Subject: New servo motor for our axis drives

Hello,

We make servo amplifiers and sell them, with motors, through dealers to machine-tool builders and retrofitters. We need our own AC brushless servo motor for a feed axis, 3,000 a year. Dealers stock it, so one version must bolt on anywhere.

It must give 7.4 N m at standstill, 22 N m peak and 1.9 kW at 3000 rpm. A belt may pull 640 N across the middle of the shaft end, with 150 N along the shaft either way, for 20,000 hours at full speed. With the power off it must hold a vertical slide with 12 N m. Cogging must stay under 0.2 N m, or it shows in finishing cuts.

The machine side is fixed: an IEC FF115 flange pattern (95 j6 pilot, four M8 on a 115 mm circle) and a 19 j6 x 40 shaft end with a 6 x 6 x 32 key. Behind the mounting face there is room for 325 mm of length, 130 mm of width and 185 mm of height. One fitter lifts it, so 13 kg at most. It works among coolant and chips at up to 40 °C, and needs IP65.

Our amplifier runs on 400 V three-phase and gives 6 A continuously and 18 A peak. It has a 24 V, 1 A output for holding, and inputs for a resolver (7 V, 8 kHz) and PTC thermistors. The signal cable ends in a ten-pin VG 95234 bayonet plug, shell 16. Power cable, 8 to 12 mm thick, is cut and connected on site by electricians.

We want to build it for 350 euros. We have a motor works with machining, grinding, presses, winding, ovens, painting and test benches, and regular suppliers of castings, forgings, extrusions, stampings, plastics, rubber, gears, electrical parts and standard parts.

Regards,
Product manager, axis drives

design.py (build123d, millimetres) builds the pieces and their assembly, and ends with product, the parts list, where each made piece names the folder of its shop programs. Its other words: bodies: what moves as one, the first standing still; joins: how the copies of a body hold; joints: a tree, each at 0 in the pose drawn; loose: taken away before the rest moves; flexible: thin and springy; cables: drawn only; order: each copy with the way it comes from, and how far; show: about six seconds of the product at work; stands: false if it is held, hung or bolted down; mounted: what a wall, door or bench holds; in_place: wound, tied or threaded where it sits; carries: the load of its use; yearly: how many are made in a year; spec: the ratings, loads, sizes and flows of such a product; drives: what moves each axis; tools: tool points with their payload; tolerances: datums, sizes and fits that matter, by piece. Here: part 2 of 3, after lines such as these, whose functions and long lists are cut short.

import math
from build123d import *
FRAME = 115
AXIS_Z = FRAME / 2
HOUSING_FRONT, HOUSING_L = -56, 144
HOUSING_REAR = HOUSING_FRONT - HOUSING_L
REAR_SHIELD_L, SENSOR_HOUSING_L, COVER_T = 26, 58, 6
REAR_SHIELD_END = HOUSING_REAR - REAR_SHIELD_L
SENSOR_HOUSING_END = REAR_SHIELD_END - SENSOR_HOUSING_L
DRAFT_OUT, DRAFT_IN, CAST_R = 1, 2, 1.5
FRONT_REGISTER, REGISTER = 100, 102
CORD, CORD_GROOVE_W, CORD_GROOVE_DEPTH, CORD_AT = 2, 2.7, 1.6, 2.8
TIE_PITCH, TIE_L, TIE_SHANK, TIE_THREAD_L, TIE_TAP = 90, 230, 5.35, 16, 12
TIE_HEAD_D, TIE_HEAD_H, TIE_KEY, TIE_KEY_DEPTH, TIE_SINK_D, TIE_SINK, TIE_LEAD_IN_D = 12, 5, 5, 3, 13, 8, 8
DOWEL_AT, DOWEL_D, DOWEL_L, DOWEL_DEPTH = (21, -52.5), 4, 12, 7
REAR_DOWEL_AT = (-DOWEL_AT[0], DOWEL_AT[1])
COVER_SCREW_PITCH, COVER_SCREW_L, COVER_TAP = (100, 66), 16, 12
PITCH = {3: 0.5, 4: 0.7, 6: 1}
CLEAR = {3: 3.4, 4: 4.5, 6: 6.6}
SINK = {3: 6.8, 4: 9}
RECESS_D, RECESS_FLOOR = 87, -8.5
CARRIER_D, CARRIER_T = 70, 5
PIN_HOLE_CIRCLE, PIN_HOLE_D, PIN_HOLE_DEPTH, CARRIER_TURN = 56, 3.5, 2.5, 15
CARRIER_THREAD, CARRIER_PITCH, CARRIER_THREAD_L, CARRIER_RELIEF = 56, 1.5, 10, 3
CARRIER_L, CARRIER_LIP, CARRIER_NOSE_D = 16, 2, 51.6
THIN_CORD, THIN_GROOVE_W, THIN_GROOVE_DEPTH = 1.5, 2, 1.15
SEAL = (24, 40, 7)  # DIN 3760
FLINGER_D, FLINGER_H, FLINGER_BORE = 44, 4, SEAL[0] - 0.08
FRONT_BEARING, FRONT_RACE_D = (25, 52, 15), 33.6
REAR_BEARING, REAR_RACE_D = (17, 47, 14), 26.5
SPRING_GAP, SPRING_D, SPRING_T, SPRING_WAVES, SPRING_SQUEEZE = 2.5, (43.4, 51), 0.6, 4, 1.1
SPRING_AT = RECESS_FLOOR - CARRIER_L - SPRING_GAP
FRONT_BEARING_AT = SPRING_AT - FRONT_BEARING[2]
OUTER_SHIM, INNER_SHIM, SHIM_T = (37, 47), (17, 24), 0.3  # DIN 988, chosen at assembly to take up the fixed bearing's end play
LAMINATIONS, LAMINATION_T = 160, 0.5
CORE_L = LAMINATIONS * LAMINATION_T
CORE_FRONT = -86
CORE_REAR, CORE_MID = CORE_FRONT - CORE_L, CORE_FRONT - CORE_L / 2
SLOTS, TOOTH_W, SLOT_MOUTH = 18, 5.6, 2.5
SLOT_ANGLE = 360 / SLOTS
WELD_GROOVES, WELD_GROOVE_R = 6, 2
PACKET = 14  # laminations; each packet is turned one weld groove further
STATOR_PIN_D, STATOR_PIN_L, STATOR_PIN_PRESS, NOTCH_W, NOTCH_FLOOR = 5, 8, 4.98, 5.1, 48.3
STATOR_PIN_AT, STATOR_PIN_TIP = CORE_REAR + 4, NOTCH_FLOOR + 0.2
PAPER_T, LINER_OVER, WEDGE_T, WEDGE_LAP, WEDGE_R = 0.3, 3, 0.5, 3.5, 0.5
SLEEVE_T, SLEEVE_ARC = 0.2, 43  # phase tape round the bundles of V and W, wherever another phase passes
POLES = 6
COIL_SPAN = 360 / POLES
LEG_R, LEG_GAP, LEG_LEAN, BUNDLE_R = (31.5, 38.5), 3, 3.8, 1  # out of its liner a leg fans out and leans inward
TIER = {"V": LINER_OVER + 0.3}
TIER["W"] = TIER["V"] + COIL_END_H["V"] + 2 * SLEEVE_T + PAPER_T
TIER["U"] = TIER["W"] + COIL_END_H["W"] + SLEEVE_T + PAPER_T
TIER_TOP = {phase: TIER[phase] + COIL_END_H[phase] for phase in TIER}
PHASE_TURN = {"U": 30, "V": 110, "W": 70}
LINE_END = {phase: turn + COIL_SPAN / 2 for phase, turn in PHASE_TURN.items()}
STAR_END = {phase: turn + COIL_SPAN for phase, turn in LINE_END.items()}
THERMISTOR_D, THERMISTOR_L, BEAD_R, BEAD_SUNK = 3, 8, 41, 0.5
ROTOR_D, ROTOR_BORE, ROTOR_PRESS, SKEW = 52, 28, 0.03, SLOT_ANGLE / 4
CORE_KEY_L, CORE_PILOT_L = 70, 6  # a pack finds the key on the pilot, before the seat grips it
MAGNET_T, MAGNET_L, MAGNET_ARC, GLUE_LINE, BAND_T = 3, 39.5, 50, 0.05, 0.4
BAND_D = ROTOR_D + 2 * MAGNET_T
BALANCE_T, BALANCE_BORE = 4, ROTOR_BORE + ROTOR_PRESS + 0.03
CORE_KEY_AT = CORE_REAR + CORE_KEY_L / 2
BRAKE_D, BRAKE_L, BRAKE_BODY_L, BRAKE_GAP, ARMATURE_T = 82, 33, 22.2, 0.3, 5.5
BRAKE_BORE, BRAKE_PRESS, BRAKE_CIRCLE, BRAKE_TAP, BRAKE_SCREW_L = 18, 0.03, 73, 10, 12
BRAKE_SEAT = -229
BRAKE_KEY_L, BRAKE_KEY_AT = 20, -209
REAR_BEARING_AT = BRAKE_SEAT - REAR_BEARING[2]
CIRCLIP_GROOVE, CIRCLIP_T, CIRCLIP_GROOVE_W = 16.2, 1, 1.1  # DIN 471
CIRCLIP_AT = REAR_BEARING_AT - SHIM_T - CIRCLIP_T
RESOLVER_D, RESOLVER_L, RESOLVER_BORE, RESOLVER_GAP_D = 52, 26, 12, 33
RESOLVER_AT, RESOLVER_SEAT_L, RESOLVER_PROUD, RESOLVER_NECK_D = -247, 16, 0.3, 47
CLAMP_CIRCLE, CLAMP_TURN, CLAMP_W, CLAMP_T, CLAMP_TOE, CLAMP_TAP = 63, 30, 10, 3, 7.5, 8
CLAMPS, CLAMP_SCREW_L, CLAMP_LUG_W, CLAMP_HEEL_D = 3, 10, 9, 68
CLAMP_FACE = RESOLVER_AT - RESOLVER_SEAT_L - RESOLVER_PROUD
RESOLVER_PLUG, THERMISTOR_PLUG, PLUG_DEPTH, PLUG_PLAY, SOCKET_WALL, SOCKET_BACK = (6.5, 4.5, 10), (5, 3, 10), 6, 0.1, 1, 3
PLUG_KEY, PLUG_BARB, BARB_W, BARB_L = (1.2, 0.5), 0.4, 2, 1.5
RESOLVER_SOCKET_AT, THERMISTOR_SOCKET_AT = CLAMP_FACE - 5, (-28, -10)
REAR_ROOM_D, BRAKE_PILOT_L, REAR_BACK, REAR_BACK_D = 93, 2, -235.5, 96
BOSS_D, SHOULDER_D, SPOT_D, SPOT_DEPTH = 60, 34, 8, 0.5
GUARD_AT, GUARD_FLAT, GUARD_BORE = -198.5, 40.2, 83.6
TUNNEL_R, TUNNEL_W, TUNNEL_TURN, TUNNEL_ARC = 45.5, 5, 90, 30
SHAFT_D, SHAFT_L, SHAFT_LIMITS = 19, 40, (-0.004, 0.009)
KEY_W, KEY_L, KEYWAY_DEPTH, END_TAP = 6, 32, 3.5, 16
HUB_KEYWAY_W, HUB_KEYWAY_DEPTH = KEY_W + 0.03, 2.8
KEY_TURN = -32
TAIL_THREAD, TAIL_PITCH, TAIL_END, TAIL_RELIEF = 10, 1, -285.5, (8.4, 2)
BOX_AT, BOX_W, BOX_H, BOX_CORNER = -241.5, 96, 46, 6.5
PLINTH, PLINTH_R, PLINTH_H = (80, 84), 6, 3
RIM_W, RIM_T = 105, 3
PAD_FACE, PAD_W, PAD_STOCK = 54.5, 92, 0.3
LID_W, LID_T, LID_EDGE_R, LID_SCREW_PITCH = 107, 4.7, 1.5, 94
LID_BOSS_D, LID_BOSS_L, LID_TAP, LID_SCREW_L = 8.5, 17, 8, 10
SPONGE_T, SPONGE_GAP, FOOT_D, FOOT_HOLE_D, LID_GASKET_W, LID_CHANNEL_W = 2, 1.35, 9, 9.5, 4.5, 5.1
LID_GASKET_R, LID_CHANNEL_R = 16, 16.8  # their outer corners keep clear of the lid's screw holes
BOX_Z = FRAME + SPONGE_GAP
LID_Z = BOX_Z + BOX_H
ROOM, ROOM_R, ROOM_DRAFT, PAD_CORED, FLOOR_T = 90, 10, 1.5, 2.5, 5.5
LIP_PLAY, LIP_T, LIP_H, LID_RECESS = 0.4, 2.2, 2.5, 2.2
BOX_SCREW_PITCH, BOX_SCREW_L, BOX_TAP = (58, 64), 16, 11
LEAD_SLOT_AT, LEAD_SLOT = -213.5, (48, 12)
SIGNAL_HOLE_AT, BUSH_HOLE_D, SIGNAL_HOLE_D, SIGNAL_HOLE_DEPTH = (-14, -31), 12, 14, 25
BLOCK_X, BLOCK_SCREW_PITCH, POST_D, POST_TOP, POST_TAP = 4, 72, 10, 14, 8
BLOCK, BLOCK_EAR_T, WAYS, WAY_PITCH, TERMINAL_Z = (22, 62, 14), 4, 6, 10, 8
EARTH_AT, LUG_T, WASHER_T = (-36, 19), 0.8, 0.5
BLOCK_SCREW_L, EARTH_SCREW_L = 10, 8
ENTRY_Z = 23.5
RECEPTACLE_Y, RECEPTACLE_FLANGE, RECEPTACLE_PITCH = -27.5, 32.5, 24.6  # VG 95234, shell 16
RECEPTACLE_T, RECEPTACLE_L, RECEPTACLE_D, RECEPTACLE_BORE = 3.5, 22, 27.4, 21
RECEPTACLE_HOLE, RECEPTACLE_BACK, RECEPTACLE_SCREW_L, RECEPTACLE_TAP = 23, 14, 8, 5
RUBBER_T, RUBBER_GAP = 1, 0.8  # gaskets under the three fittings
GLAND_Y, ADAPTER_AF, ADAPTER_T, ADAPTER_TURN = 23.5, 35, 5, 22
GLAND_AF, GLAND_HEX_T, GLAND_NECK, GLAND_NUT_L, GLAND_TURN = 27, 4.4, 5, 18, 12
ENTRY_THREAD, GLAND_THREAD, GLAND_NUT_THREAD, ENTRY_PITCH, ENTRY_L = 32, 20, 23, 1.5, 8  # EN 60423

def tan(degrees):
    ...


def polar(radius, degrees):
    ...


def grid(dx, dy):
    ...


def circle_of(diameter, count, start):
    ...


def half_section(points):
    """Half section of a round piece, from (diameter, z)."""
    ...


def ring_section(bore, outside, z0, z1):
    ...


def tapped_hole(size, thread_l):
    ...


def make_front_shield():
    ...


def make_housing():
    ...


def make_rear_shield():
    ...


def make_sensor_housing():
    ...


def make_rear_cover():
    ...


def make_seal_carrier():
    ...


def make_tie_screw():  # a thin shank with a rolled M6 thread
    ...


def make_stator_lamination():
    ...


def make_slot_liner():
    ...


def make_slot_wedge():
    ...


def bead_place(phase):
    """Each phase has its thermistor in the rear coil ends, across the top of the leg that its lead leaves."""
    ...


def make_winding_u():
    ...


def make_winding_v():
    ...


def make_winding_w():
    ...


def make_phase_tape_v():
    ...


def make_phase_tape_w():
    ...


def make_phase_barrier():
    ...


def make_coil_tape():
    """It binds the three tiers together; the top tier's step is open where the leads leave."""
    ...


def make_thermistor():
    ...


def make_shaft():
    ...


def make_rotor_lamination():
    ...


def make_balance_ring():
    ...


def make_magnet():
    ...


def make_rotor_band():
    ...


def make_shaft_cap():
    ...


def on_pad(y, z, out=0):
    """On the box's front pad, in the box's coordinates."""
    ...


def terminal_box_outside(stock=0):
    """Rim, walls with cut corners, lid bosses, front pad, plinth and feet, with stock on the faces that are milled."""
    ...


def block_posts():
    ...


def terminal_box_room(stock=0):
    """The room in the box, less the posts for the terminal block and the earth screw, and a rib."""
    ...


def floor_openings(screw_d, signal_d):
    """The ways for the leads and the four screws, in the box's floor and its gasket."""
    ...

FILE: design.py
def make_terminal_box():
    through = PAD_FACE - ROOM / 2 + 5
    with BuildPart() as box:
        add(terminal_box_outside())
        with BuildSketch(Plane.YZ.offset(PAD_FACE)):  # the pad is milled flat
            Rectangle(2 * RIM_W, 2 * RIM_W)
        extrude(amount=5, mode=Mode.SUBTRACT)
        add(terminal_box_room(), mode=Mode.SUBTRACT)
        extrude(floor_openings(CLEAR[4], BUSH_HOLE_D), amount=FLOOR_T, both=True, mode=Mode.SUBTRACT)
        with Locations(*[(x, y, BOX_H) for x, y in grid(LID_SCREW_PITCH, LID_SCREW_PITCH)]):
            add(tapped_hole(3, LID_TAP), mode=Mode.SUBTRACT)
        with Locations(*[(x, y, POST_TOP) for x, y in (EARTH_AT, *block_posts())]):
            add(tapped_hole(4, POST_TAP), mode=Mode.SUBTRACT)
        with Locations(on_pad(GLAND_Y, ENTRY_Z)):
            Hole(ENTRY_THREAD / 2, depth=through)
        with Locations(on_pad(RECEPTACLE_Y, ENTRY_Z)):
            Hole(RECEPTACLE_HOLE / 2, depth=through)
            with Locations(*grid(RECEPTACLE_PITCH, RECEPTACLE_PITCH)):
                add(tapped_hole(3, RECEPTACLE_TAP), mode=Mode.SUBTRACT)
    return box.part


def mouth(offset, radius=None):
    """The square of the box's mouth, grown by an offset; its corners grow with it unless they have a radius of their own."""
    with BuildSketch(mode=Mode.PRIVATE) as sketch:
        RectangleRounded(ROOM + 2 * offset, ROOM + 2 * offset, radius or ROOM_R + offset)
    return sketch.sketch


def lid_casting():
    with BuildPart() as lid:
        with BuildSketch():
            RectangleRounded(LID_W, LID_W, (LID_W - LID_SCREW_PITCH) / 2)
        extrude(amount=LID_T, taper=1.5 * DRAFT_IN)
        fillet(lid.edges().group_by(Axis.Z)[-1], LID_EDGE_R)
        with BuildSketch():  # a channel for the gasket
            add(mouth(LID_CHANNEL_W, LID_CHANNEL_R))
        extrude(amount=SPONGE_GAP, taper=4 * DRAFT_IN, mode=Mode.SUBTRACT)
        with BuildSketch(Plane.XY.offset(SPONGE_GAP)):  # a lip finds the box's mouth
            add(mouth(-LIP_PLAY))
        extrude(amount=-SPONGE_GAP - LIP_H, taper=4 * DRAFT_IN)
        with BuildSketch(Plane.XY.offset(-LIP_H)):
            add(mouth(-LIP_PLAY - LIP_T))
        extrude(amount=LIP_H + LID_RECESS, taper=4 * DRAFT_IN, mode=Mode.SUBTRACT)
        fillet(lid.edges().filter_by_position(Axis.Z, LID_RECESS - 0.01, LID_RECESS + 0.01).filter_by(Plane.XY), 1)
        fillet(lid.edges().filter_by_position(Axis.Z, SPONGE_GAP - 0.01, SPONGE_GAP + 0.01).filter_by(Plane.XY), 0.35)
    return lid.part


def make_lid():
    with BuildPart() as lid:
        add(lid_casting())
        with Locations(*[(x, y, LID_T) for x, y in grid(LID_SCREW_PITCH, LID_SCREW_PITCH)]):
            CounterSinkHole(CLEAR[3] / 2, SINK[3] / 2, counter_sink_angle=90)
    return lid.part


def make_box_gasket():
    with BuildPart() as gasket:
        with BuildSketch():
            RectangleRounded(*PLINTH, PLINTH_R)
        extrude(amount=SPONGE_T)
        extrude(floor_openings(FOOT_HOLE_D, SIGNAL_HOLE_D), amount=SPONGE_T, mode=Mode.SUBTRACT)
    return gasket.part


def make_lid_gasket():
    with BuildPart() as gasket:
        with BuildSketch():
            add(mouth(LID_GASKET_W, LID_GASKET_R))
            add(mouth(0), mode=Mode.SUBTRACT)
        extrude(amount=SPONGE_T)
    return gasket.part


def make_resolver_clamp():
    with BuildPart() as clamp:
        with BuildSketch():
            with Locations(((CLAMP_W / 2 - CLAMP_TOE) / 2, 0)):
                RectangleRounded(CLAMP_TOE + CLAMP_W / 2, CLAMP_W, 2)
            Circle(CLEAR[3] / 2, mode=Mode.SUBTRACT)
        extrude(amount=CLAMP_T)
    return clamp.part


# ---------------------------------------------------------------- bought units

def make_brake_body():
    pole = BRAKE_BODY_L
    with BuildPart() as body:
        revolve(half_section([(SHOULDER_D, 0), (BRAKE_D - 1, 0), (BRAKE_D, 0.5), (BRAKE_D, pole - 1), (BRAKE_D - 2, pole), (73, pole), (73, pole - 2),
                         (69, pole - 2), (69, pole), (44, pole), (44, pole - 6), (SHOULDER_D, pole - 9)]), Axis.Z)
        with Locations(*circle_of(BRAKE_CIRCLE, 4, 45)):
            Hole(4 / 2, depth=BRAKE_TAP)
    return body.part


def make_brake_hub():  # with its flat spring and armature
    # Drawn released, as on 24 V; without current the armature lies on the poles
    face = BRAKE_BODY_L + BRAKE_GAP
    spring = face + ARMATURE_T
    with BuildPart() as hub:
        revolve(half_section([(BRAKE_BORE, 0), (23.5, 0), (23.5, 2), (29, 3), (29, 18), (36, 20), (36, spring + 0.5), (69, spring + 0.5), (70, spring + 1),
                         (70, BRAKE_L - 0.5), (69, BRAKE_L), (BRAKE_BORE + 1, BRAKE_L), (BRAKE_BORE, BRAKE_L - 0.5)]), Axis.Z)
        revolve(ring_section(48, 66, spring, spring + 0.5), Axis.Z)
        revolve(ring_section(40, BRAKE_D, face, spring), Axis.Z)
        with BuildSketch(Plane.XY.offset(BRAKE_L)):
            with Locations((0, BRAKE_BORE / 2)):
                Rectangle(HUB_KEYWAY_W, 2 * HUB_KEYWAY_DEPTH)
        extrude(amount=6 - BRAKE_L, mode=Mode.SUBTRACT)
        with BuildSketch(Plane.XY.offset(BRAKE_L)):  # over the rivets
            with PolarLocations(28.5, 3):
                Circle(3.5)
        extrude(amount=-4, mode=Mode.SUBTRACT)
    return hub.part


def make_resolver_stator():
    shoulder = -RESOLVER_SEAT_L - RESOLVER_PROUD
    with BuildPart() as stator:
        revolve(half_section([(RESOLVER_GAP_D + 0.5, 0), (RESOLVER_D - 1, 0), (RESOLVER_D, -0.5), (RESOLVER_D, shoulder), (RESOLVER_NECK_D, shoulder),
                         (RESOLVER_NECK_D, 1 - RESOLVER_L), (RESOLVER_NECK_D - 2, -RESOLVER_L), (RESOLVER_GAP_D + 0.5, -RESOLVER_L)]), Axis.Z)
        with BuildSketch(Plane.XY.offset(shoulder)):  # a pad for its socket
            with Locations((0, RESOLVER_NECK_D / 2 - 1)):
                Rectangle(PLUG_DEPTH + SOCKET_BACK, 2)
        extrude(amount=-RESOLVER_L - shoulder)
    return stator.part


def make_resolver_rotor():
    d = RESOLVER_GAP_D - 0.5
    with BuildPart() as rotor:
        revolve(half_section([(RESOLVER_BORE, 0), (18, 0), (18, -2), (d, -2), (d, -13), (26, -13), (26, -16), (d, -16), (d, 2 - RESOLVER_L),
                         (18, 2 - RESOLVER_L), (18, -RESOLVER_L), (RESOLVER_BORE, -RESOLVER_L)]), Axis.Z)
    return rotor.part


def bearing_ring(sizes, race_d, inner):
    """The inner ring with its deep groove, or the outer ring with the seals and the row of balls that runs in it."""
    bore, outside, width = sizes
    ball_r = 0.145 * (outside - bore)
    with BuildPart() as ring:
        revolve(ring_section(bore, race_d, 0, width) if inner else ring_section(race_d + 0.5, outside, 0, width), Axis.Z)
        chamfer(ring.edges().filter_by(GeomType.CIRCLE).group_by(SortBy.RADIUS)[0 if inner else -1], 0.3)
        with Locations((0, 0, width / 2)):
            Torus(race_d / 2 + 0.75 * ball_r, ball_r + 0.02 * inner, mode=Mode.SUBTRACT if inner else Mode.ADD)
    return ring.part


def make_front_inner_ring():
    return bearing_ring(FRONT_BEARING, FRONT_RACE_D, True)


def make_front_outer_ring():
    return bearing_ring(FRONT_BEARING, FRONT_RACE_D, False)


def make_rear_inner_ring():
    return bearing_ring(REAR_BEARING, REAR_RACE_D, True)


def make_rear_outer_ring():
    return bearing_ring(REAR_BEARING, REAR_RACE_D, False)


def make_wave_spring():  # drawn at its free height
    rise, steps = (SPRING_GAP + SPRING_SQUEEZE - SPRING_T) / 2, 8
    with BuildPart() as wave:
        for k in range(steps + 1):
            with BuildSketch(Plane.XZ.rotated((0, 0, k * 360 / SPRING_WAVES / steps))):
                with Locations((sum(SPRING_D) / 4, SPRING_GAP / 2 + rise * math.cos(2 * math.pi * k / steps))):
                    Rectangle((SPRING_D[1] - SPRING_D[0]) / 2, SPRING_T)
        loft()
    with BuildPart() as spring:
        with PolarLocations(0, SPRING_WAVES):
            add(wave.part)
    return spring.part


def washer(bore, outside, thickness):
    with BuildPart() as ring:
        revolve(ring_section(bore, outside, 0, thickness), Axis.Z)
    return ring.part


def make_outer_shim():
    return washer(OUTER_SHIM[0], OUTER_SHIM[1] - 0.1, SHIM_T)


def make_inner_shim():
    return washer(INNER_SHIM[0] + 0.1, INNER_SHIM[1], SHIM_T)


def make_circlip():
    with BuildPart() as clip:
        with BuildSketch():
            with Locations((0, -0.5)):
                Circle(CIRCLIP_GROOVE / 2 + 1.8)
            with Locations((2.6, 10.1), (-2.6, 10.1)):
                Circle(1.9)
                Circle(0.85, mode=Mode.SUBTRACT)
            Circle(CIRCLIP_GROOVE / 2, mode=Mode.SUBTRACT)
            with Locations((0, 10)):
                Rectangle(1.6, 6, mode=Mode.SUBTRACT)
        extrude(amount=CIRCLIP_T)
    return clip.part


def make_lip_seal():  # greased
    shaft, bore, width = SEAL
    with BuildPart() as seal:
        revolve(half_section([(shaft + 1.5, 0), (bore - 0.5, 0), (bore + 0.2, -1), (bore + 0.2, 0.5 - width), (bore - 1, -width), (bore - 4, -width), (bore - 4, -1.8), (shaft + 5, -1.8),
                         (shaft + 5, 0.8 - width), (shaft + 1.5, 0.8 - width), (shaft - 0.4, 2 - width), (shaft + 1.5, -2.5)]), Axis.Z)
    return seal.part


def make_flinger():
    with BuildPart() as case:
        revolve(half_section([(FLINGER_BORE, 0.8), (SEAL[0] + 1.6, 0.8), (SEAL[0] + 1.6, FLINGER_H - 0.8), (FLINGER_D - 1, FLINGER_H - 0.8),
                         (FLINGER_D - 1, FLINGER_H - 0.3), (FLINGER_D - 1.6, FLINGER_H), (FLINGER_BORE, FLINGER_H)]), Axis.Z)
    return case.part


def make_flinger_lip():  # its greased lip presses on the carrier's face
    top = FLINGER_H - 0.8
    with BuildPart() as lip:
        revolve(half_section([(SEAL[0] + 1.6, top), (FLINGER_D, top), (FLINGER_D, -0.4), (FLINGER_D - 2, -0.4), (FLINGER_D - 5, 1.6), (SEAL[0] + 1.6, 1.6)]), Axis.Z)
    return lip.part


def o_ring(register, cord, groove_depth):
    """Stretched into its groove, and pressed alike by floor and bore."""
    with BuildPart() as ring:
        Torus((register - groove_depth) / 2, cord / 2)
    return ring.part


def make_front_o_ring():
    return o_ring(FRONT_REGISTER, CORD, CORD_GROOVE_DEPTH)


def make_o_ring():
    return o_ring(REGISTER, CORD, CORD_GROOVE_DEPTH)


def make_carrier_o_ring():
    return o_ring(CARRIER_D, THIN_CORD, THIN_GROOVE_DEPTH)


def parallel_key(length):
    with BuildPart() as key:
        with BuildSketch(Plane((0, 0, 0), x_dir=(0, 0, 1), z_dir=(0, 1, 0))):
            SlotOverall(length, KEY_W)
        extrude(amount=KEY_W)
        chamfer(key.edges().group_by(Axis.Y)[0] + key.edges().group_by(Axis.Y)[-1], 0.3)
    return key.part


def make_shaft_key():
    return parallel_key(KEY_L)


def make_core_key():
    return parallel_key(CORE_KEY_L)


def make_brake_key():
    return parallel_key(BRAKE_KEY_L)


def receptacle_flange():
    with BuildSketch() as flange:
        RectangleRounded(RECEPTACLE_FLANGE, RECEPTACLE_FLANGE, 3.5)
        with Locations(*grid(RECEPTACLE_PITCH, RECEPTACLE_PITCH)):
            Circle(3.2 / 2, mode=Mode.SUBTRACT)
    return flange.sketch


def make_receptacle():
    with BuildPart() as ramp:  # one of the three bayonet ramps
        with BuildLine():
            Helix(pitch=40, height=12, radius=RECEPTACLE_D / 2, center=(0, 0, RECEPTACLE_L - 10.5))
        with BuildSketch(Plane.XZ):
            with Locations((RECEPTACLE_D / 2, RECEPTACLE_L - 10.5)):
                Rectangle(2.4, 3)
        sweep(is_frenet=True)
    with BuildPart() as shell:
        extrude(receptacle_flange(), amount=RECEPTACLE_T)
        revolve(half_section([(0, -RECEPTACLE_BACK), (RECEPTACLE_HOLE - 0.8, -RECEPTACLE_BACK), (RECEPTACLE_HOLE - 0.8, 1), (RECEPTACLE_D - 2, 1), (RECEPTACLE_D - 2, RECEPTACLE_T + 3),
                         (RECEPTACLE_D, RECEPTACLE_T + 3.5), (RECEPTACLE_D, RECEPTACLE_L - 0.5), (RECEPTACLE_D - 1, RECEPTACLE_L), (0, RECEPTACLE_L)]), Axis.Z)
        with PolarLocations(0, 3, 100):
            add(ramp.part, mode=Mode.SUBTRACT)
        revolve(half_section([(0, -RECEPTACLE_BACK), (RECEPTACLE_BORE - 2, -RECEPTACLE_BACK), (RECEPTACLE_BORE - 2, 0), (RECEPTACLE_BORE, 0),
                         (RECEPTACLE_BORE, RECEPTACLE_L), (0, RECEPTACLE_L)]), Axis.Z, mode=Mode.SUBTRACT)
        with BuildSketch(Plane.XY.offset(RECEPTACLE_L - 8)):  # polarising key
            with Locations((0, RECEPTACLE_BORE / 2)):
                Rectangle(2, 2.4)
        extrude(amount=7)
    return shell.part


def contact_places():
    return circle_of(13, 8, 22.5) + circle_of(4.5, 2, 0)


def make_receptacle_insert():
    face = RECEPTACLE_L - 8
    with BuildPart() as insert:
        revolve(half_section([(0, -RECEPTACLE_BACK), (RECEPTACLE_BORE - 2, -RECEPTACLE_BACK), (RECEPTACLE_BORE - 2, 0), (RECEPTACLE_BORE, 0), (RECEPTACLE_BORE, face), (0, face)]), Axis.Z)
        with BuildSketch(Plane.XY.offset(-RECEPTACLE_BACK - 3)):  # ten pins, with crimp barrels behind
            with Locations(*contact_places()):
                Circle(0.8)
        extrude(amount=RECEPTACLE_BACK + 3 + face + 5.5)
    return insert.part


def make_receptacle_gasket():
    with BuildPart() as gasket:
        extrude(receptacle_flange(), amount=RUBBER_T)
        Hole(RECEPTACLE_HOLE / 2)
    return gasket.part


def hexagon(across_flats, z0, z1, bevel=15):
    """A hexagon with its corners turned off at both ends."""
    with BuildPart(mode=Mode.PRIVATE) as prism:
        with BuildSketch(Plane.XY.offset(z0)):
            RegularPolygon(across_flats / 2, 6, major_radius=False)
        extrude(amount=z1 - z0)
        low, high, edge = across_flats * 0.98, across_flats * 1.18, across_flats * 0.1 * tan(bevel)
        revolve(half_section([(0, z0), (low, z0), (high, z0 + edge), (high, z1 - edge), (low, z1), (0, z1)]), Axis.Z, mode=Mode.INTERSECT)
    return prism.part


def make_adapter_gasket():
    return washer(ENTRY_THREAD + 0.2, ADAPTER_AF + 1, RUBBER_T)


def make_gland_gasket():
    return washer(GLAND_THREAD + 0.2, GLAND_AF - 2, RUBBER_T)


def make_gland_adapter():
    with BuildPart() as adapter:
        add(hexagon(ADAPTER_AF, 0, ADAPTER_T))
        revolve(ring_section(0, ENTRY_THREAD, -ENTRY_L, 0), Axis.Z)
        Hole(GLAND_THREAD / 2)
    return adapter.part


def make_gland_body():
    with BuildPart() as body:
        add(hexagon(GLAND_AF, 0, GLAND_HEX_T))
        revolve(ring_section(0, GLAND_THREAD, -ENTRY_L, 0), Axis.Z)
        revolve(ring_section(0, GLAND_NUT_THREAD, GLAND_HEX_T, GLAND_HEX_T + GLAND_NECK + 9), Axis.Z)
        Hole(15 / 2)
    return body.part


def make_gland_nut():
    with BuildPart() as nut:
        with BuildSketch():
            Circle(GLAND_AF / 2 - 0.4)
        extrude(amount=GLAND_NUT_L)
        fillet(nut.edges().group_by(Axis.Z)[-1], 5)
        add(hexagon(GLAND_AF, 0, GLAND_NUT_L - 6, 30))
        revolve(half_section([(0, 0), (GLAND_NUT_THREAD, 0), (GLAND_NUT_THREAD, 10), (15, GLAND_NUT_L - 2), (15, GLAND_NUT_L), (0, GLAND_NUT_L)]), Axis.Z, mode=Mode.SUBTRACT)
    return nut.part


def make_gland_seal():  # closed by a membrane until the cable is pushed through
    with BuildPart() as seal:
        revolve(half_section([(0, 9), (20, 9), (20, 12.25), (15, GLAND_NUT_L - 2), (11, GLAND_NUT_L - 2), (11, 10), (0, 10)]), Axis.Z)
    return seal.part


def make_lead_bush():
    d, end = BUSH_HOLE_D - 0.1, -FLOOR_T - 2
    with BuildPart() as bush:
        revolve(half_section([(d - 2.2, end), (d - 0.6, end), (d + 0.9, -FLOOR_T), (d, -FLOOR_T), (d, 0), (d + 3, 0), (d + 3, 1.5), (d - 1.2, 1.5), (d - 2.2, 1)]), Axis.Z)
        with BuildSketch(Plane.XY.offset(end)):  # four barbed legs
            with PolarLocations(0, 2, 45, 180):
                Rectangle(2 * d, 2)
        extrude(amount=-end - 0.5, mode=Mode.SUBTRACT)
    return bush.part


def plug_section(size, play=0):
    """A plug's outline with its polarising rib."""
    with BuildSketch(mode=Mode.PRIVATE) as section:
        Rectangle(size[0] + play, size[1] + play)
        with Locations((size[0] / 2, 0)):
            Rectangle(2 * PLUG_KEY[1] + play, PLUG_KEY[0] + play)
    return section.sketch


def plug(size):
    """It goes in toward -z, as far as z = 0 is the socket's mouth; a barb catches in the socket's window."""
    top, catch = size[1] / 2, -PLUG_DEPTH / 3
    with BuildPart() as body:
        with BuildSketch(Plane.XY.offset(-PLUG_DEPTH)):
            add(plug_section(size))
        extrude(amount=size[2])
        with BuildSketch(Plane.YZ):
            Polygon((top, catch), (top, catch - BARB_L), (top + PLUG_BARB, catch), align=None)
        extrude(amount=BARB_W / 2, both=True)
    return body.part


def socket(size):
    with BuildPart() as body:
        with BuildSketch():
            Rectangle(size[0] + 2 * (PLUG_KEY[1] + SOCKET_WALL), size[1] + 2 * SOCKET_WALL)
        extrude(amount=-PLUG_DEPTH - SOCKET_BACK)
        with BuildSketch():
            add(plug_section(size, PLUG_PLAY))
        extrude(amount=-PLUG_DEPTH, mode=Mode.SUBTRACT)
        with BuildSketch(Plane.XY.offset(PLUG_PLAY / 2 - PLUG_DEPTH / 3)):
            Rectangle(BARB_W + 2 * PLUG_PLAY, size[1], align=(Align.CENTER, Align.MIN))
        extrude(amount=-BARB_L - 2 * PLUG_PLAY, mode=Mode.SUBTRACT)
    return body.part


def make_resolver_plug():
    return plug(RESOLVER_PLUG)


def make_resolver_socket():
    return socket(RESOLVER_PLUG)


def make_thermistor_plug():
    return plug(THERMISTOR_PLUG)


def make_thermistor_socket():
    return socket(THERMISTOR_PLUG)


def way_y(k):
    """Earth, U, V, W, brake plus, brake minus."""
    return ((WAYS - 1) / 2 - k) * WAY_PITCH


def make_terminal_block():
    with BuildPart() as block:
        with BuildSketch():
            RectangleRounded(BLOCK[0], BLOCK_SCREW_PITCH + POST_D, 2)
        extrude(amount=BLOCK_EAR_T)
        with BuildSketch():
            Rectangle(*BLOCK[:2])
        extrude(amount=BLOCK[2])
        with BuildSketch(Plane.XY.offset(TERMINAL_Z - 1)):
            with Locations(*[(0, way_y(k)) for k in range(WAYS)]):
                Rectangle(BLOCK[0], WAY_PITCH - 2)
        extrude(amount=BLOCK[2], mode=Mode.SUBTRACT)
        with Locations((0, BLOCK_SCREW_PITCH / 2), (0, -BLOCK_SCREW_PITCH / 2)):
            Hole(CLEAR[4] / 2)
    return block.part


def make_terminal():  # a brass link with a screw for each of its two wires
    with BuildPart() as link:
        with BuildSketch():
            Rectangle(BLOCK[0] - 2, WAY_PITCH - 2)
        extrude(amount=-1)
        with BuildSketch():
            with Locations((5, 0), (-5, 0)):
                Circle(3.3)
        extrude(amount=3)
        with BuildSketch(Plane.XY.offset(3)):
            with Locations((5, 0), (-5, 0)):
                Rectangle(1, WAY_PITCH)
        extrude(amount=-1.2, mode=Mode.SUBTRACT)
    return link.part


def make_earth_lug():
    with BuildPart() as lug:
        with BuildSketch():
            Circle(4)
            with Locations((0, 5)):
                Rectangle(4, 6)
            Circle(4.3 / 2, mode=Mode.SUBTRACT)
        extrude(amount=LUG_T)
    return lug.part


def shank(size, length, top=0):
    tip = 0.1 * size + 0.05
    return [(0, -length), (size - 2 * tip, -length), (size, tip - length), (size, top)]


def socket_screw(size, length, head_d, key):
    with BuildPart() as screw:
        revolve(half_section([*shank(size, length), (head_d, 0), (head_d, 0.9 * size), (0.9 * head_d, size), (0, size)]), Axis.Z)
        with BuildSketch(Plane.XY.offset(size)):
            RegularPolygon(key / 2, 6, major_radius=False)
        extrude(amount=-0.55 * size, mode=Mode.SUBTRACT)
    return screw.part


def countersunk_screw(size, length, key):
    head_d = 2.24 * size
    with BuildPart() as screw:
        revolve(half_section([*shank(size, length, (size - head_d) / 2), (head_d, 0), (0, 0)]), Axis.Z)
        with BuildSketch():
            RegularPolygon(key / 2, 6, major_radius=False)
        extrude(amount=-0.44 * size, mode=Mode.SUBTRACT)
    return screw.part


def pan_screw(size, length, head_d, head_h):
    with BuildPart() as screw:
        revolve(half_section([*shank(size, length), (head_d, 0), (head_d, head_h), (0, head_h)]), Axis.Z)
        fillet(screw.edges().group_by(Axis.Z)[-1], 0.55 * head_h)
        with BuildSketch(Plane.XY.offset(head_h)):
            Rectangle(size, size / 4)
            Rectangle(size / 4, size)
        extrude(amount=-0.6 * head_h, mode=Mode.SUBTRACT)
    return screw.part


def make_brake_screw():
    return socket_screw(4, BRAKE_SCREW_L, 7, 3)


def make_box_screw():
    return socket_screw(4, BOX_SCREW_L, 7, 3)


def make_clamp_screw():
    return socket_screw(3, CLAMP_SCREW_L, 5.5, 2.5)


def make_cover_screw():
    return countersunk_screw(4, COVER_SCREW_L, 2.5)


def make_lid_screw():
    return countersunk_screw(3, LID_SCREW_L, 2)


def make_block_screw():
    return pan_screw(4, BLOCK_SCREW_L, 8, 3.1)


def make_receptacle_screw():
    return pan_screw(3, RECEPTACLE_SCREW_L, 5.6, 2.4)


def make_earth_screw():
    return pan_screw(4, EARTH_SCREW_L, 8, 3.1)


def make_earth_washer():
    return washer(4.3, 9, WASHER_T)


def make_resolver_nut():
    with BuildPart() as nut:
        add(hexagon(16, 0, 8.4, 30))
        revolve(half_section([(0, 8.4), (15, 8.4), (15, 10.3), (12.8, 11.4), (0, 11.4)]), Axis.Z)
        Hole(TAIL_THREAD / 2)
    return nut.part


def parallel_pin(d, length):
    with BuildPart() as pin:
        revolve(ring_section(0, d, 0, length), Axis.Z)
        chamfer(pin.edges().filter_by(GeomType.CIRCLE), d / 10)
    return pin.part


def make_dowel():
    return parallel_pin(DOWEL_D, DOWEL_L)


def make_stator_pin():
    return parallel_pin(STATOR_PIN_D, STATOR_PIN_L)


# ---------------------------------------------------------------- places

def on_axis(station, turn=0):
    return Location((station, 0, AXIS_Z)) * Plane.YZ.location * Rot(0, 0, turn)


def on_rotor(station, turn=0):
    return on_axis(station, KEY_TURN + turn)


def from_rear(station, x, y):
    """A screw whose head looks to the rear."""
    return on_axis(station) * Location((x, y, 0), (180, 0, 0))


def in_box(x, y, z):
    return Location((BOX_AT + x, y, BOX_Z + z))


def at_entry(y, out, turn=0):
    return in_box(0, 0, 0) * on_pad(y, ENTRY_Z, out) * Rot(0, 0, turn)


def coil_ends(phase):
    return [on_axis(at, PHASE_TURN[phase] + 2 * k * COIL_SPAN) * Rot(flip, 0, 0) for at, flip in ((CORE_FRONT, 0), (CORE_REAR, 180)) for k in range(POLES // 2)]


def thermistor_place(phase):
    return on_axis(CORE_MID, PHASE_TURN[phase]) * bead_place(phase)


def magnet_turn(k):
    return k * COIL_SPAN + (SKEW if k < POLES else -SKEW)


def packet_turn(k):
    return (k + (PACKET - LAMINATIONS) // 2) // PACKET * 360 / WELD_GROOVES


GLAND_OUT = 2 * RUBBER_GAP + ADAPTER_T
GLAND_NUT_OUT = GLAND_OUT + GLAND_HEX_T + GLAND_NECK
RUBBER_SUNK, SPONGE_SUNK = (RUBBER_T - RUBBER_GAP) / 2, (SPONGE_T - SPONGE_GAP) / 2
PACK = LAMINATIONS // 2
AT_RESOLVER_SOCKET = Location(Plane((RESOLVER_SOCKET_AT, -(PLUG_DEPTH + SOCKET_BACK) / 2, AXIS_Z + (RESOLVER_NECK_D + RESOLVER_PLUG[1]) / 2 + SOCKET_WALL), x_dir=(1, 0, 0), z_dir=(0, -1, 0)))
AT_THERMISTOR_SOCKET = in_box(*THERMISTOR_SOCKET_AT, FLOOR_T + THERMISTOR_PLUG[1] / 2 + SOCKET_WALL) * Plane.YZ.location

if __name__ == "__main__":
    stator_lamination, rotor_lamination, magnet = make_stator_lamination(), make_rotor_lamination(), make_magnet()
    liner, wedge, barrier, tape = make_slot_liner(), make_slot_wedge(), make_phase_barrier(), make_coil_tape()
    tape_v, tape_w, thermistor = make_phase_tape_v(), make_phase_tape_w(), make_thermistor()
    balance_ring, clamp, terminal, seal_ring, dowel = make_balance_ring(), make_resolver_clamp(), make_terminal(), make_o_ring(), make_dowel()
    tie_screw, brake_screw, box_screw, clamp_screw = make_tie_screw(), make_brake_screw(), make_box_screw(), make_clamp_screw()
    cover_screw, lid_screw, block_screw, receptacle_screw = make_cover_screw(), make_lid_screw(), make_block_screw(), make_receptacle_screw()
    stack = [CORE_FRONT - (k + 1) * LAMINATION_T for k in range(LAMINATIONS)]
    assembly = Compound(children=[
        on_axis(HOUSING_REAR) * make_housing(),  # Housing-1
        on_axis(0) * make_front_shield(),  # Front shield-1
        on_axis(HOUSING_REAR) * make_rear_shield(),  # Rear shield-1
        on_axis(SENSOR_HOUSING_END) * make_sensor_housing(),  # Sensor housing-1
        on_axis(SENSOR_HOUSING_END) * make_rear_cover(),  # Rear cover-1
        on_axis(RECESS_FLOOR, CARRIER_TURN) * make_seal_carrier(),  # Seal carrier-1
        on_axis(RECESS_FLOOR - CARRIER_T / 2) * make_carrier_o_ring(),  # Carrier O-ring-1
        on_axis(RECESS_FLOOR - CARRIER_LIP) * make_lip_seal(),  # Lip seal-1
        on_axis(SPRING_AT) * make_wave_spring(),  # Wave spring-1
        on_axis(HOUSING_FRONT - CORD_AT) * make_front_o_ring(),  # Front O-ring-1
        *[on_axis(at) * seal_ring for at in (HOUSING_REAR + CORD_AT, REAR_SHIELD_END - CORD_AT, SENSOR_HOUSING_END + CORD_AT)],  # O-ring
        *[on_axis(at - DOWEL_L / 2) * Pos(*place) * dowel for at, place in ((HOUSING_FRONT, DOWEL_AT), (HOUSING_REAR, DOWEL_AT), (REAR_SHIELD_END, REAR_DOWEL_AT))],  # Dowel
        *[from_rear(SENSOR_HOUSING_END + TIE_SINK, x, y) * tie_screw for x, y in grid(TIE_PITCH, TIE_PITCH)],  # Tie screw
        *[from_rear(SENSOR_HOUSING_END - COVER_T, x, y) * cover_screw for x, y in grid(*COVER_SCREW_PITCH)],  # Cover screw
        *[on_axis(at, packet_turn(k)) * stator_lamination for k, at in enumerate(stack)],  # Stator lamination
        Location((STATOR_PIN_AT, 0, AXIS_Z - STATOR_PIN_TIP - STATOR_PIN_L)) * make_stator_pin(),  # Stator pin-1
        *[on_axis(CORE_MID, k * SLOT_ANGLE) * liner for k in range(SLOTS)],  # Slot liner
        *[on_axis(CORE_MID, k * SLOT_ANGLE) * wedge for k in range(SLOTS)],  # Slot wedge
        on_axis(CORE_MID, PHASE_TURN["U"]) * make_winding_u(),  # Winding U-1
        on_axis(CORE_MID, PHASE_TURN["V"]) * make_winding_v(),  # Winding V-1
        on_axis(CORE_MID, PHASE_TURN["W"]) * make_winding_w(),  # Winding W-1
        *[place * tape_v for place in coil_ends("V")],  # Phase tape V
        *[place * tape_w for place in coil_ends("W")],  # Phase tape W

        *[on_axis(at, PHASE_TURN[under]) * barrier for under in "VW" for at in (CORE_FRONT + TIER_TOP[under] + SLEEVE_T, CORE_REAR - TIER_TOP[under] - SLEEVE_T - PAPER_T)],  # Phase barrier
        *[on_axis(at) * Rot(0, flip, 0) * tape for at, flip in ((CORE_FRONT, 0), (CORE_REAR, 180))],  # Coil tape
        *[thermistor_place(phase) * thermistor for phase in "UVW"],  # Thermistor
        on_rotor(0) * make_shaft(),  # Shaft-1
        *[on_rotor(at + LAMINATION_T / 2) * Rot(0, 180 * (k // PACK), 0) * rotor_lamination for k, at in enumerate(stack)],  # Rotor lamination
        on_rotor(CORE_KEY_AT) * Pos(0, ROTOR_BORE / 2 - KEYWAY_DEPTH, 0) * make_core_key(),  # Core key-1
        *[on_rotor(at) * balance_ring for at in (CORE_FRONT, CORE_REAR - BALANCE_T)],  # Balance ring
        *[on_rotor(CORE_MID + CORE_L / 4 - CORE_L / 2 * (k // POLES), magnet_turn(k)) * magnet for k in range(2 * POLES)],  # Magnet
        on_rotor(CORE_REAR) * make_rotor_band(),  # Rotor band-1
        on_axis(FRONT_BEARING_AT) * make_front_inner_ring(),  # Front inner ring-1
        on_axis(FRONT_BEARING_AT) * make_front_outer_ring(),  # Front outer ring-1
        on_axis(REAR_BEARING_AT) * make_rear_inner_ring(),  # Rear inner ring-1
        on_axis(REAR_BEARING_AT) * make_rear_outer_ring(),  # Rear outer ring-1
        on_axis(REAR_BEARING_AT - SHIM_T) * make_outer_shim(),  # Outer shim-1
        on_axis(REAR_BEARING_AT - SHIM_T) * make_inner_shim(),  # Inner shim-1
        on_rotor(CIRCLIP_AT) * make_circlip(),  # Circlip-1
        on_axis(RECESS_FLOOR) * make_flinger(),  # Flinger-1
        on_axis(RECESS_FLOOR) * make_flinger_lip(),  # Flinger lip-1
        on_rotor(SHAFT_L / 2) * Pos(0, SHAFT_D / 2 - KEYWAY_DEPTH, 0) * make_shaft_key(),  # Shaft key-1
        on_rotor(0) * make_shaft_cap(),  # Shaft cap-1
        on_rotor(BRAKE_KEY_AT) * Pos(0, BRAKE_BORE / 2 - KEYWAY_DEPTH, 0) * make_brake_key(),  # Brake key-1
        on_rotor(BRAKE_SEAT) * make_brake_hub(),  # Brake hub-1
        on_axis(BRAKE_SEAT) * make_brake_body(),  # Brake body-1
        *[from_rear(REAR_BACK + SPOT_DEPTH, x, y) * brake_screw for x, y in circle_of(BRAKE_CIRCLE, 4, 45)],  # Brake screw
        on_rotor(RESOLVER_AT) * make_resolver_rotor(),  # Resolver rotor-1
        on_axis(RESOLVER_AT) * make_resolver_stator(),  # Resolver stator-1
        AT_RESOLVER_SOCKET * make_resolver_socket(),  # Resolver socket-1
        AT_RESOLVER_SOCKET * make_resolver_plug(),  # Resolver plug-1
        on_rotor(RESOLVER_AT - RESOLVER_L) * Rot(180, 0, 0) * make_resolver_nut(),  # Resolver nut-1
        *[on_axis(CLAMP_FACE - CLAMP_T, CLAMP_TURN + k * 360 / CLAMPS) * Pos(CLAMP_CIRCLE / 2, 0, 0) * clamp for k in range(CLAMPS)],  # Resolver clamp
        *[from_rear(CLAMP_FACE - CLAMP_T, x, y) * clamp_screw for x, y in circle_of(CLAMP_CIRCLE, CLAMPS, CLAMP_TURN)],  # Clamp screw
        Location((BOX_AT, 0, FRAME - SPONGE_SUNK)) * make_box_gasket(),  # Box gasket-1
        in_box(0, 0, 0) * make_terminal_box(),  # Terminal box-1
        *[in_box(x, y, FLOOR_T) * box_screw for x, y in grid(*BOX_SCREW_PITCH)],  # Box screw
        in_box(*SIGNAL_HOLE_AT, FLOOR_T) * make_lead_bush(),  # Lead bush-1
        AT_THERMISTOR_SOCKET * make_thermistor_socket(),  # Thermistor socket-1
        AT_THERMISTOR_SOCKET * make_thermistor_plug(),  # Thermistor plug-1
        in_box(BLOCK_X, 0, POST_TOP) * make_terminal_block(),  # Terminal block-1
        *[in_box(BLOCK_X, way_y(k), POST_TOP + TERMINAL_Z) * terminal for k in range(WAYS)],  # Terminal
        *[in_box(x, y, POST_TOP + BLOCK_EAR_T) * block_screw for x, y in block_posts()],  # Block screw
        in_box(*EARTH_AT, POST_TOP) * Rot(0, 0, -90) * make_earth_lug(),  # Earth lug-1
        in_box(*EARTH_AT, POST_TOP + LUG_T) * make_earth_washer(),  # Earth washer-1
        in_box(*EARTH_AT, POST_TOP + LUG_T + WASHER_T) * make_earth_screw(),  # Earth screw-1
        at_entry(RECEPTACLE_Y, -RUBBER_SUNK) * make_receptacle_gasket(),  # Receptacle gasket-1
        at_entry(RECEPTACLE_Y, RUBBER_GAP) * make_receptacle(),  # Receptacle-1
        at_entry(RECEPTACLE_Y, RUBBER_GAP) * make_receptacle_insert(),  # Receptacle insert-1
        *[at_entry(RECEPTACLE_Y, RUBBER_GAP + RECEPTACLE_T) * Pos(x, y, 0) * receptacle_screw for x, y in grid(RECEPTACLE_PITCH, RECEPTACLE_PITCH)],  # Receptacle screw
        at_entry(GLAND_Y, -RUBBER_SUNK) * make_adapter_gasket(),  # Adapter gasket-1
        at_entry(GLAND_Y, RUBBER_GAP, ADAPTER_TURN) * make_gland_adapter(),  # Gland adapter-1
        at_entry(GLAND_Y, GLAND_OUT - RUBBER_GAP - RUBBER_SUNK) * make_gland_gasket(),  # Gland gasket-1
        at_entry(GLAND_Y, GLAND_OUT, ADAPTER_TURN) * make_gland_body(),  # Gland body-1
        at_entry(GLAND_Y, GLAND_NUT_OUT) * make_gland_seal(),  # Gland seal-1
        at_entry(GLAND_Y, GLAND_NUT_OUT, GLAND_TURN) * make_gland_nut(),  # Gland nut-1
        Location((BOX_AT, 0, LID_Z + SPONGE_GAP - SPONGE_T)) * make_lid_gasket(),  # Lid gasket-1
        Location((BOX_AT, 0, LID_Z)) * make_lid(),  # Lid-1
        *[Location((BOX_AT + x, y, LID_Z + LID_T)) * lid_screw for x, y in grid(LID_SCREW_PITCH, LID_SCREW_PITCH)],  # Lid screw
    ])


# ---------------------------------------------------------------- product

def copies(piece, count):
    return [f"{piece}-{k + 1}" for k in range(count)]


def point(station, radius, degrees):
    y, z = polar(radius, degrees)
    return [station, y, AXIS_Z + z]


def lead(d, finish, *corners):
    """Straight runs from corner to corner, with bends of three diameters' radius."""
    corners = [Vector(*corner) for corner in corners]
    headings = [(b - a).normalized() for a, b in zip(corners, corners[1:])]
    way = [(corners[0], headings[0])]
    for corner, before, after in zip(corners[1:], headings, headings[1:]):
        leg = max(3 * d * tan(before.get_angle(after) / 2), d / 2)
        way += [(corner - before * leg, before), (corner + after * leg, after)]
    way.append((corners[-1], headings[-1]))
    return {"d": d, "finish": finish, "through": [["frame", list(at), list(heading)] for at, heading in way]}


FORWARD, REARWARD, UP, DOWN = (1, 0, 0), (-1, 0, 0), (0, 0, 1), (0, 0, -1)
WIRE_Z = BOX_Z + POST_TOP + TERMINAL_Z + 1.2
TERMINAL_X = BOX_AT + BLOCK_X
PIN_X = BOX_AT + PAD_FACE + RUBBER_GAP - RECEPTACLE_BACK - 3
UNDER_Z, LOOP_X = BOX_Z + FLOOR_T + 2.7, TERMINAL_X - BLOCK[0] / 2 - 8
SIGNAL_FORK = Vector(PIN_X - 11, RECEPTACLE_Y - 2, BOX_Z + ENTRY_Z + 0.5)


def behind_core(z, radius, degrees):
    return point(CORE_REAR - z, radius, degrees)


def leg_side(z, radius, leg, side):
    """On the side of the leg that stands at that angle."""
    return behind_core(z, radius, leg + side * (SLOT_ANGLE / 2 - math.degrees(math.asin(LEG_GAP / 2 / radius))))


def round_stator(z, radius, start, end, steps):
    return [behind_core(z, radius, start + (end - start) * k / steps) for k in range(steps + 1)]


def through_tunnel(degrees, mouth=GUARD_AT - 3.5):
    """Along the tunnel to the slot."""
    return point(mouth, TUNNEL_R, degrees), point(LEAD_SLOT_AT, TUNNEL_R, degrees)


def to_terminal(k, slot_y, under_y):
    """Up through the slot, under the block, and round to the rear screw of a way; the front screws are free for the cable from the gland."""
    return (LEAD_SLOT_AT, slot_y, UNDER_Z), (LOOP_X, under_y, UNDER_Z), (LOOP_X, way_y(k), WIRE_Z), (TERMINAL_X - 8, way_y(k), WIRE_Z)


def phase_lead(phase, finish):
    """From the phase's line end, laced round the coil ends to the tunnel, and on to its terminal."""
    k, leg, lane = 1 + "UVW".index(phase), LINE_END[phase], TIER["U"] + 1.7
    degrees = TUNNEL_TURN + 10 * (k - 2.2)
    start = {
        "U": [leg_side(TIER_TOP["U"] - 2.7, 41.5, leg, 1), behind_core(TIER_TOP["U"] - 2.7, 42.5, degrees + 1)],
        "V": [behind_core(TIER_TOP["V"], 45, leg), behind_core(lane, 45, leg), *round_stator(lane, 45.5, leg - 14, degrees + 13, 2), behind_core(lane, 45.5, degrees)],
        "W": [behind_core(TIER_TOP["W"], 36, leg), behind_core(lane + 2, 36, leg), behind_core(lane + 8, TUNNEL_R, degrees)],
    }[phase]
    y = polar(TUNNEL_R, degrees)[0]
    return lead(2.4, finish, *start, *through_tunnel(degrees), *to_terminal(k, y, way_y(k)))


def on_round(station, y, d):
    return station, y, AXIS_Z + math.sqrt((d / 2) ** 2 - y ** 2)


def brake_lead(k, finish, y):
    return lead(1.6, finish, on_round(LEAD_SLOT_AT, y, BRAKE_D), *to_terminal(k, y, y))


def star_link(phase, to):
    """From the star end of one phase, round the outside of the leg between them, to that of the next; brazed and sleeved."""
    z, start, end = TIER_TOP[phase] - 2, STAR_END[phase], STAR_END[to]
    return lead(1.6, "white plastic", leg_side(z, 42, start, -1), *round_stator(z, 42, start - 16, end + 6, 2), behind_core(z, LEG_R[1], end))


def earth_lead():
    x, y, z = BOX_AT + EARTH_AT[0], EARTH_AT[1], BOX_Z + POST_TOP + LUG_T / 2
    return lead(2.4, "green plastic", (x + 8, y, z), (x + 11, y, z), (TERMINAL_X - 15, way_y(0), WIRE_Z), (TERMINAL_X - 8, way_y(0), WIRE_Z))


def at_pin(pin, back=0):
    y, z = contact_places()[pin]
    return PIN_X - back, RECEPTACLE_Y + y, BOX_Z + ENTRY_Z + z


def from_bead(phase, side, way):
    """One of a bead's two wires, the inner or the outer, as it leaves one way round the stator."""
    return [(thermistor_place(phase) * Pos(0.55 * side, 0, -way * (THERMISTOR_L / 2 + out))).position for out in (0, 3)]


def thermistor_wires():
    """From the plug through the beads of U, V and W in series, and back; from its socket along the wall to two pins."""
    low, high = TIER["W"] + 1.5, TIER["U"] + 3.8

    def to_plug(degrees, side):
        end = (AT_THERMISTOR_SOCKET * Pos(side, 0, THERMISTOR_PLUG[2] - PLUG_DEPTH)).position
        return *through_tunnel(degrees, GUARD_AT + 2), (LEAD_SLOT_AT, polar(TUNNEL_R, degrees)[0], end.Z), (TERMINAL_X, end.Y, end.Z), end

    def to_pin(pin, side):
        start = (AT_THERMISTOR_SOCKET * Pos(side, 0, -PLUG_DEPTH - SOCKET_BACK)).position
        x, y, z = start.X - 4.5 - 0.6 * side, 4 - ROOM / 2, at_pin(pin)[2] + 2.5
        return start, (x, start.Y, start.Z), (x, start.Y - 14, z - 10), (x + 15, y, z), (PIN_X - 12, y, z), at_pin(pin, 4), at_pin(pin)

    return [lead(1, "yellow plastic", *corners) for corners in (
        [*from_bead("U", -1, 1), behind_core(high + 2, 38.7, 78), *round_stator(high, 40.2, 90, 104, 1), *to_plug(103, 1)],
        [*from_bead("U", 1, 1), behind_core(high + 2, 39.9, 78), *round_stator(high, 41.5, 90, 104, 1), behind_core(high, 41.8, 109), behind_core(low + 1.3, 43, 114), behind_core(low, 42, 123), *from_bead("V", 1, -1)[::-1]],
        [*from_bead("V", -1, -1), behind_core(low, 40.5, 123), behind_core(low + 1, 40.5, 113), *from_bead("W", -1, 1)[::-1]],
        [from_bead("W", 1, 1)[0], behind_core(TIER_TOP["W"] + 1.3, 43.7, 110), behind_core(high + 2, 44.7, 108), *to_plug(105, -1)],
        to_pin(3, 1),
        to_pin(4, -1),
    )]


def resolver_cable():
    """Three twisted pairs in a screen: from the receptacle, past the brake's end of the block, and down through the bush to the plug."""
    x, y, z = BOX_AT + SIGNAL_HOLE_AT[0], SIGNAL_HOLE_AT[1], SIGNAL_FORK.Z + 2
    end = (AT_RESOLVER_SOCKET * Pos(0, 0, RESOLVER_PLUG[2] - PLUG_DEPTH)).position
    return lead(4, "orange plastic", SIGNAL_FORK, (TERMINAL_X + 6, y - 5, z), (x, y - 3.5, z), (x, y, BOX_Z + FLOOR_T), (x, y, end.Z + 14), (end.X, y + 4, end.Z), end)


def resolver_tail(pin, finish):
    return lead(1, f"{finish} plastic", at_pin(pin), at_pin(pin, 2), SIGNAL_FORK + Vector(0, *contact_places()[pin]) * 0.2)


STATOR_STACK, ROTOR_STACK = copies("Stator lamination", LAMINATIONS), copies("Rotor lamination", LAMINATIONS)
ROTOR_PACKS = ROTOR_STACK[:PACK], ROTOR_STACK[PACK:]
LINERS, WEDGES, MAGNETS = copies("Slot liner", SLOTS), copies("Slot wedge", SLOTS), copies("Magnet", 2 * POLES)
SLOT_PHASE = [f"Winding {'UWV'[2 * k % 3]}-1" for k in range(SLOTS)]
KEY_WAY = [0, *polar(1, 90 + KEY_TURN)]
WIRE = "enamelled copper wire 0.9 mm, class H: one phase, 3 x 50 turns"
BRAKE = "permanent-magnet holding brake 82 x 33, 15 N m, 24 V 18 W"
RESOLVER = "frameless resolver size 21, 52 x 26, 7 V 8 kHz"
FLINGER = "axial shaft seal 24 x 44 x 4, steel flinger with bonded lip"
RECEPTACLE = "panel receptacle VG 95234, shell 16, 10 pins, bayonet"
GLAND = "cable gland M20 x 1.5, IP68, for cable 7 to 13, with sealing membrane"
TERMINALS = "barrier terminal block, 6 ways, 500 V 25 A"


def thread(male, d, pitch, z0, z1, at=(0, 0)):
    return {"male": male, "d": d, "pitch": pitch, "from": [*at, z0], "to": [*at, z1]}


def fit(d, z, size):
    return {"at": [0, 0, z], "d": d, "size": size}


def put(names, way, travel):
    return {"put": [names] if isinstance(names, str) else names, "from": list(way), "travel": travel}


def wind(phase):
    return [put([wedge for wedge, winding in zip(WEDGES, SLOT_PHASE) if winding == f"Winding {phase}-1"], FORWARD, 2 * CORE_L),
            {"put": [f"Winding {phase}-1"], "in_place": "wound"},
            put(f"Thermistor-{1 + 'UVW'.index(phase)}", REARWARD, 20)]


product = {
    "name": "AC brushless servo motor, 115 mm frame, with brake and resolver",
    "yearly": 3000,
    "pieces": {
        "Housing": {"folder": "housing", "material": "aluminium 6063-T6", "finish": "black paint"},
        # The flange face and the joint faces of the painted pieces are masked and stay bare
        "Front shield": {"folder": "front_shield", "material": "aluminium A356", "finish": "black paint", "inside": "aluminium",
                         "threads": [thread(False, CARRIER_THREAD, CARRIER_PITCH, RECESS_FLOOR - CARRIER_T, RECESS_FLOOR - CARRIER_T - CARRIER_THREAD_L + CARRIER_RELIEF - 1)]},
        "Rear shield": {"folder": "rear_shield", "material": "aluminium A356", "finish": "black paint"},
        "Sensor housing": {"folder": "sensor_housing", "material": "aluminium 6063-T6", "finish": "black paint"},
        "Rear cover": {"folder": "rear_cover", "material": "aluminium A380", "finish": "black paint"},
        "Seal carrier": {"folder": "seal_carrier", "material": "aluminium 6061-T6", "finish": "aluminium",
                         "threads": [thread(True, CARRIER_THREAD, CARRIER_PITCH, -CARRIER_T - CARRIER_THREAD_L, -CARRIER_T - CARRIER_RELIEF)]},
        "Terminal box": {"folder": "terminal_box", "material": "aluminium A380", "finish": "black paint"},
        "Lid": {"folder": "lid", "material": "aluminium A380", "finish": "black paint"},
        # Both gaskets are closed-cell silicone sponge
        "Box gasket": {"folder": "box_gasket", "material": "foam", "finish": "black rubber"},
        "Lid gasket": {"folder": "lid_gasket", "material": "foam", "finish": "black rubber"},
        "Stator lamination": {"folder": "stator_lamination", "material": "electrical steel M400-50A", "finish": "steel"},
        # Liners, wedges and barriers are DMD-F, an all-polyester laminate of resin-saturated fleece, film and fleece: class F, 155 C
        "Slot liner": {"folder": "slot_liner", "material": "PET", "finish": "white plastic"},
        "Slot wedge": {"folder": "slot_wedge", "material": "PET", "finish": "white plastic"},
        "Phase barrier": {"folder": "phase_barrier", "material": "PET", "finish": "white plastic"},
        "Shaft": {"folder": "shaft", "material": "steel C45", "finish": "steel"},
        "Rotor lamination": {"folder": "rotor_lamination", "material": "electrical steel M400-50A", "finish": "steel"},
        "Balance ring": {"folder": "balance_ring", "material": "aluminium 6061-T6", "finish": "aluminium"},
        "Resolver clamp": {"folder": "resolver_clamp", "material": "structural steel S355", "finish": "zinc steel"},
        "Tie screw": {"folder": "tie_screw", "material": "bolt steel 23MnB4", "finish": "zinc steel", "threads": [thread(True, 6, PITCH[6], -TIE_L, TIE_THREAD_L - TIE_L)]},
        "Shaft cap": {"folder": "shaft_cap", "material": "LDPE", "finish": "#e6dc28 plastic", "flexible": True},
        **{f"Winding {phase}": {"bought": WIRE, "material": "copper", "finish": "copper", "grams": 287} for phase in "UVW"},
        **{f"Phase tape {phase}": {"bought": "aramid paper tape 0.1 x 10, class H, half-lapped", "finish": "#e8e2cf plastic", "grams": 0.2} for phase in "VW"},
        "Coil tape": {"bought": "woven glass tape 0.2 x 15, class H, two layers", "finish": "#e8e2cf plastic", "grams": 6},
        "Thermistor": {"bought": "triple PTC thermistor 145 C, DIN 44082: one bead", "finish": "blue plastic", "grams": 0.15},
        "Magnet": {"bought": f"NdFeB arc magnet N45UH, R{BAND_D / 2:g} x R{ROTOR_D / 2 + GLUE_LINE:g} x {MAGNET_L}, {MAGNET_ARC} degrees", "finish": "nickel", "grams": 21},
        "Rotor band": {"bought": "epoxy glass banding tape 0.2 x 10, two layers", "finish": "#cdbb85 plastic", "grams": 11},
        # The bearings are 6205-2Z/C3 and 6303-2Z/C3, greased for life with a polyurea grease for 160 C; they stand under their basic types
        "Front inner ring": {"bought": "BEARING 6205"},
        "Front outer ring": {"bought": "BEARING 6205"},
        "Rear inner ring": {"bought": "BEARING 6303"},
        "Rear outer ring": {"bought": "BEARING 6303"},
        "Wave spring": {"bought": "wave spring washer 43.4 x 51 x 0.6, 3.6 high, for bearing 6205", "material": "spring steel", "finish": "blackened steel", "grams": 2.7, "flexible": True},
        "Outer shim": {"bought": f"shim washer DIN 988 {OUTER_SHIM[0]} x {OUTER_SHIM[1]} x {SHIM_T}", "material": "steel DC01", "finish": "steel", "grams": 1.5},
        "Inner shim": {"bought": f"shim washer DIN 988 {INNER_SHIM[0]} x {INNER_SHIM[1]} x {SHIM_T}", "material": "steel DC01", "finish": "steel", "grams": 0.5},
        "Circlip": {"bought": "circlip DIN 471 17 x 1", "material": "spring steel", "finish": "blackened steel", "grams": 0.9, "flexible": True},
        "Lip seal": {"bought": "radial shaft seal DIN 3760 A 24 x 40 x 7 FKM", "material": "rubber FKM", "finish": "brown rubber", "grams": 9},
        "Flinger": {"bought": FLINGER, "material": "stainless steel 304", "finish": "stainless steel", "grams": 7},
        "Flinger lip": {"bought": FLINGER, "material": "rubber FKM", "finish": "black rubber", "grams": 2.5},
        "O-ring": {"bought": f"ORING {REGISTER - 2 * CORD}x{CORD}", "material": "rubber FKM"},
        "Front O-ring": {"bought": f"ORING {FRONT_REGISTER - 2 * CORD}x{CORD}", "material": "rubber FKM"},
        "Carrier O-ring": {"bought": f"ORING {CARRIER_D - 2 * THIN_CORD:g}x{THIN_CORD}", "material": "rubber FKM"},
        "Shaft key": {"bought": "parallel key DIN 6885 A 6 x 6 x 32", "material": "steel C45", "finish": "steel", "grams": 8.6},
        "Core key": {"bought": "parallel key DIN 6885 A 6 x 6 x 70", "material": "steel C45", "finish": "steel", "grams": 19.4},
        "Brake key": {"bought": "parallel key DIN 6885 A 6 x 6 x 20", "material": "steel C45", "finish": "steel", "grams": 5.2},
        "Brake body": {"bought": BRAKE, "finish": "zinc steel", "grams": 680, "threads": [thread(False, 4, PITCH[4], 0, BRAKE_TAP, at) for at in circle_of(BRAKE_CIRCLE, 4, 45)]},
        "Brake hub": {"bought": BRAKE, "finish": "blackened steel", "grams": 410},
        "Resolver stator": {"bought": RESOLVER, "finish": "stainless steel", "grams": 160},
        "Resolver rotor": {"bought": RESOLVER, "finish": "steel", "grams": 85},
        "Resolver socket": {"bought": RESOLVER, "material": "PA6", "finish": "white plastic", "grams": 0.5},
        "Resolver plug": {"bought": "keyed crimp plug, 2 x 3 ways, 1.5 mm pitch, 50 V 1 A", "material": "PA6", "finish": "white plastic", "grams": 0.4},
        "Thermistor socket": {"bought": "keyed wire socket, 2 ways, 2 mm pitch, 100 V 2 A", "material": "PA6", "finish": "white plastic", "grams": 0.3},
        "Thermistor plug": {"bought": "keyed crimp plug, 2 ways, 2 mm pitch, 100 V 2 A", "material": "PA6", "finish": "white plastic", "grams": 0.2},
        "Resolver nut": {"bought": "ISO10511 M10x1"},
        "Receptacle": {"bought": RECEPTACLE, "material": "aluminium 6061-T6", "finish": "nickel", "grams": 21},
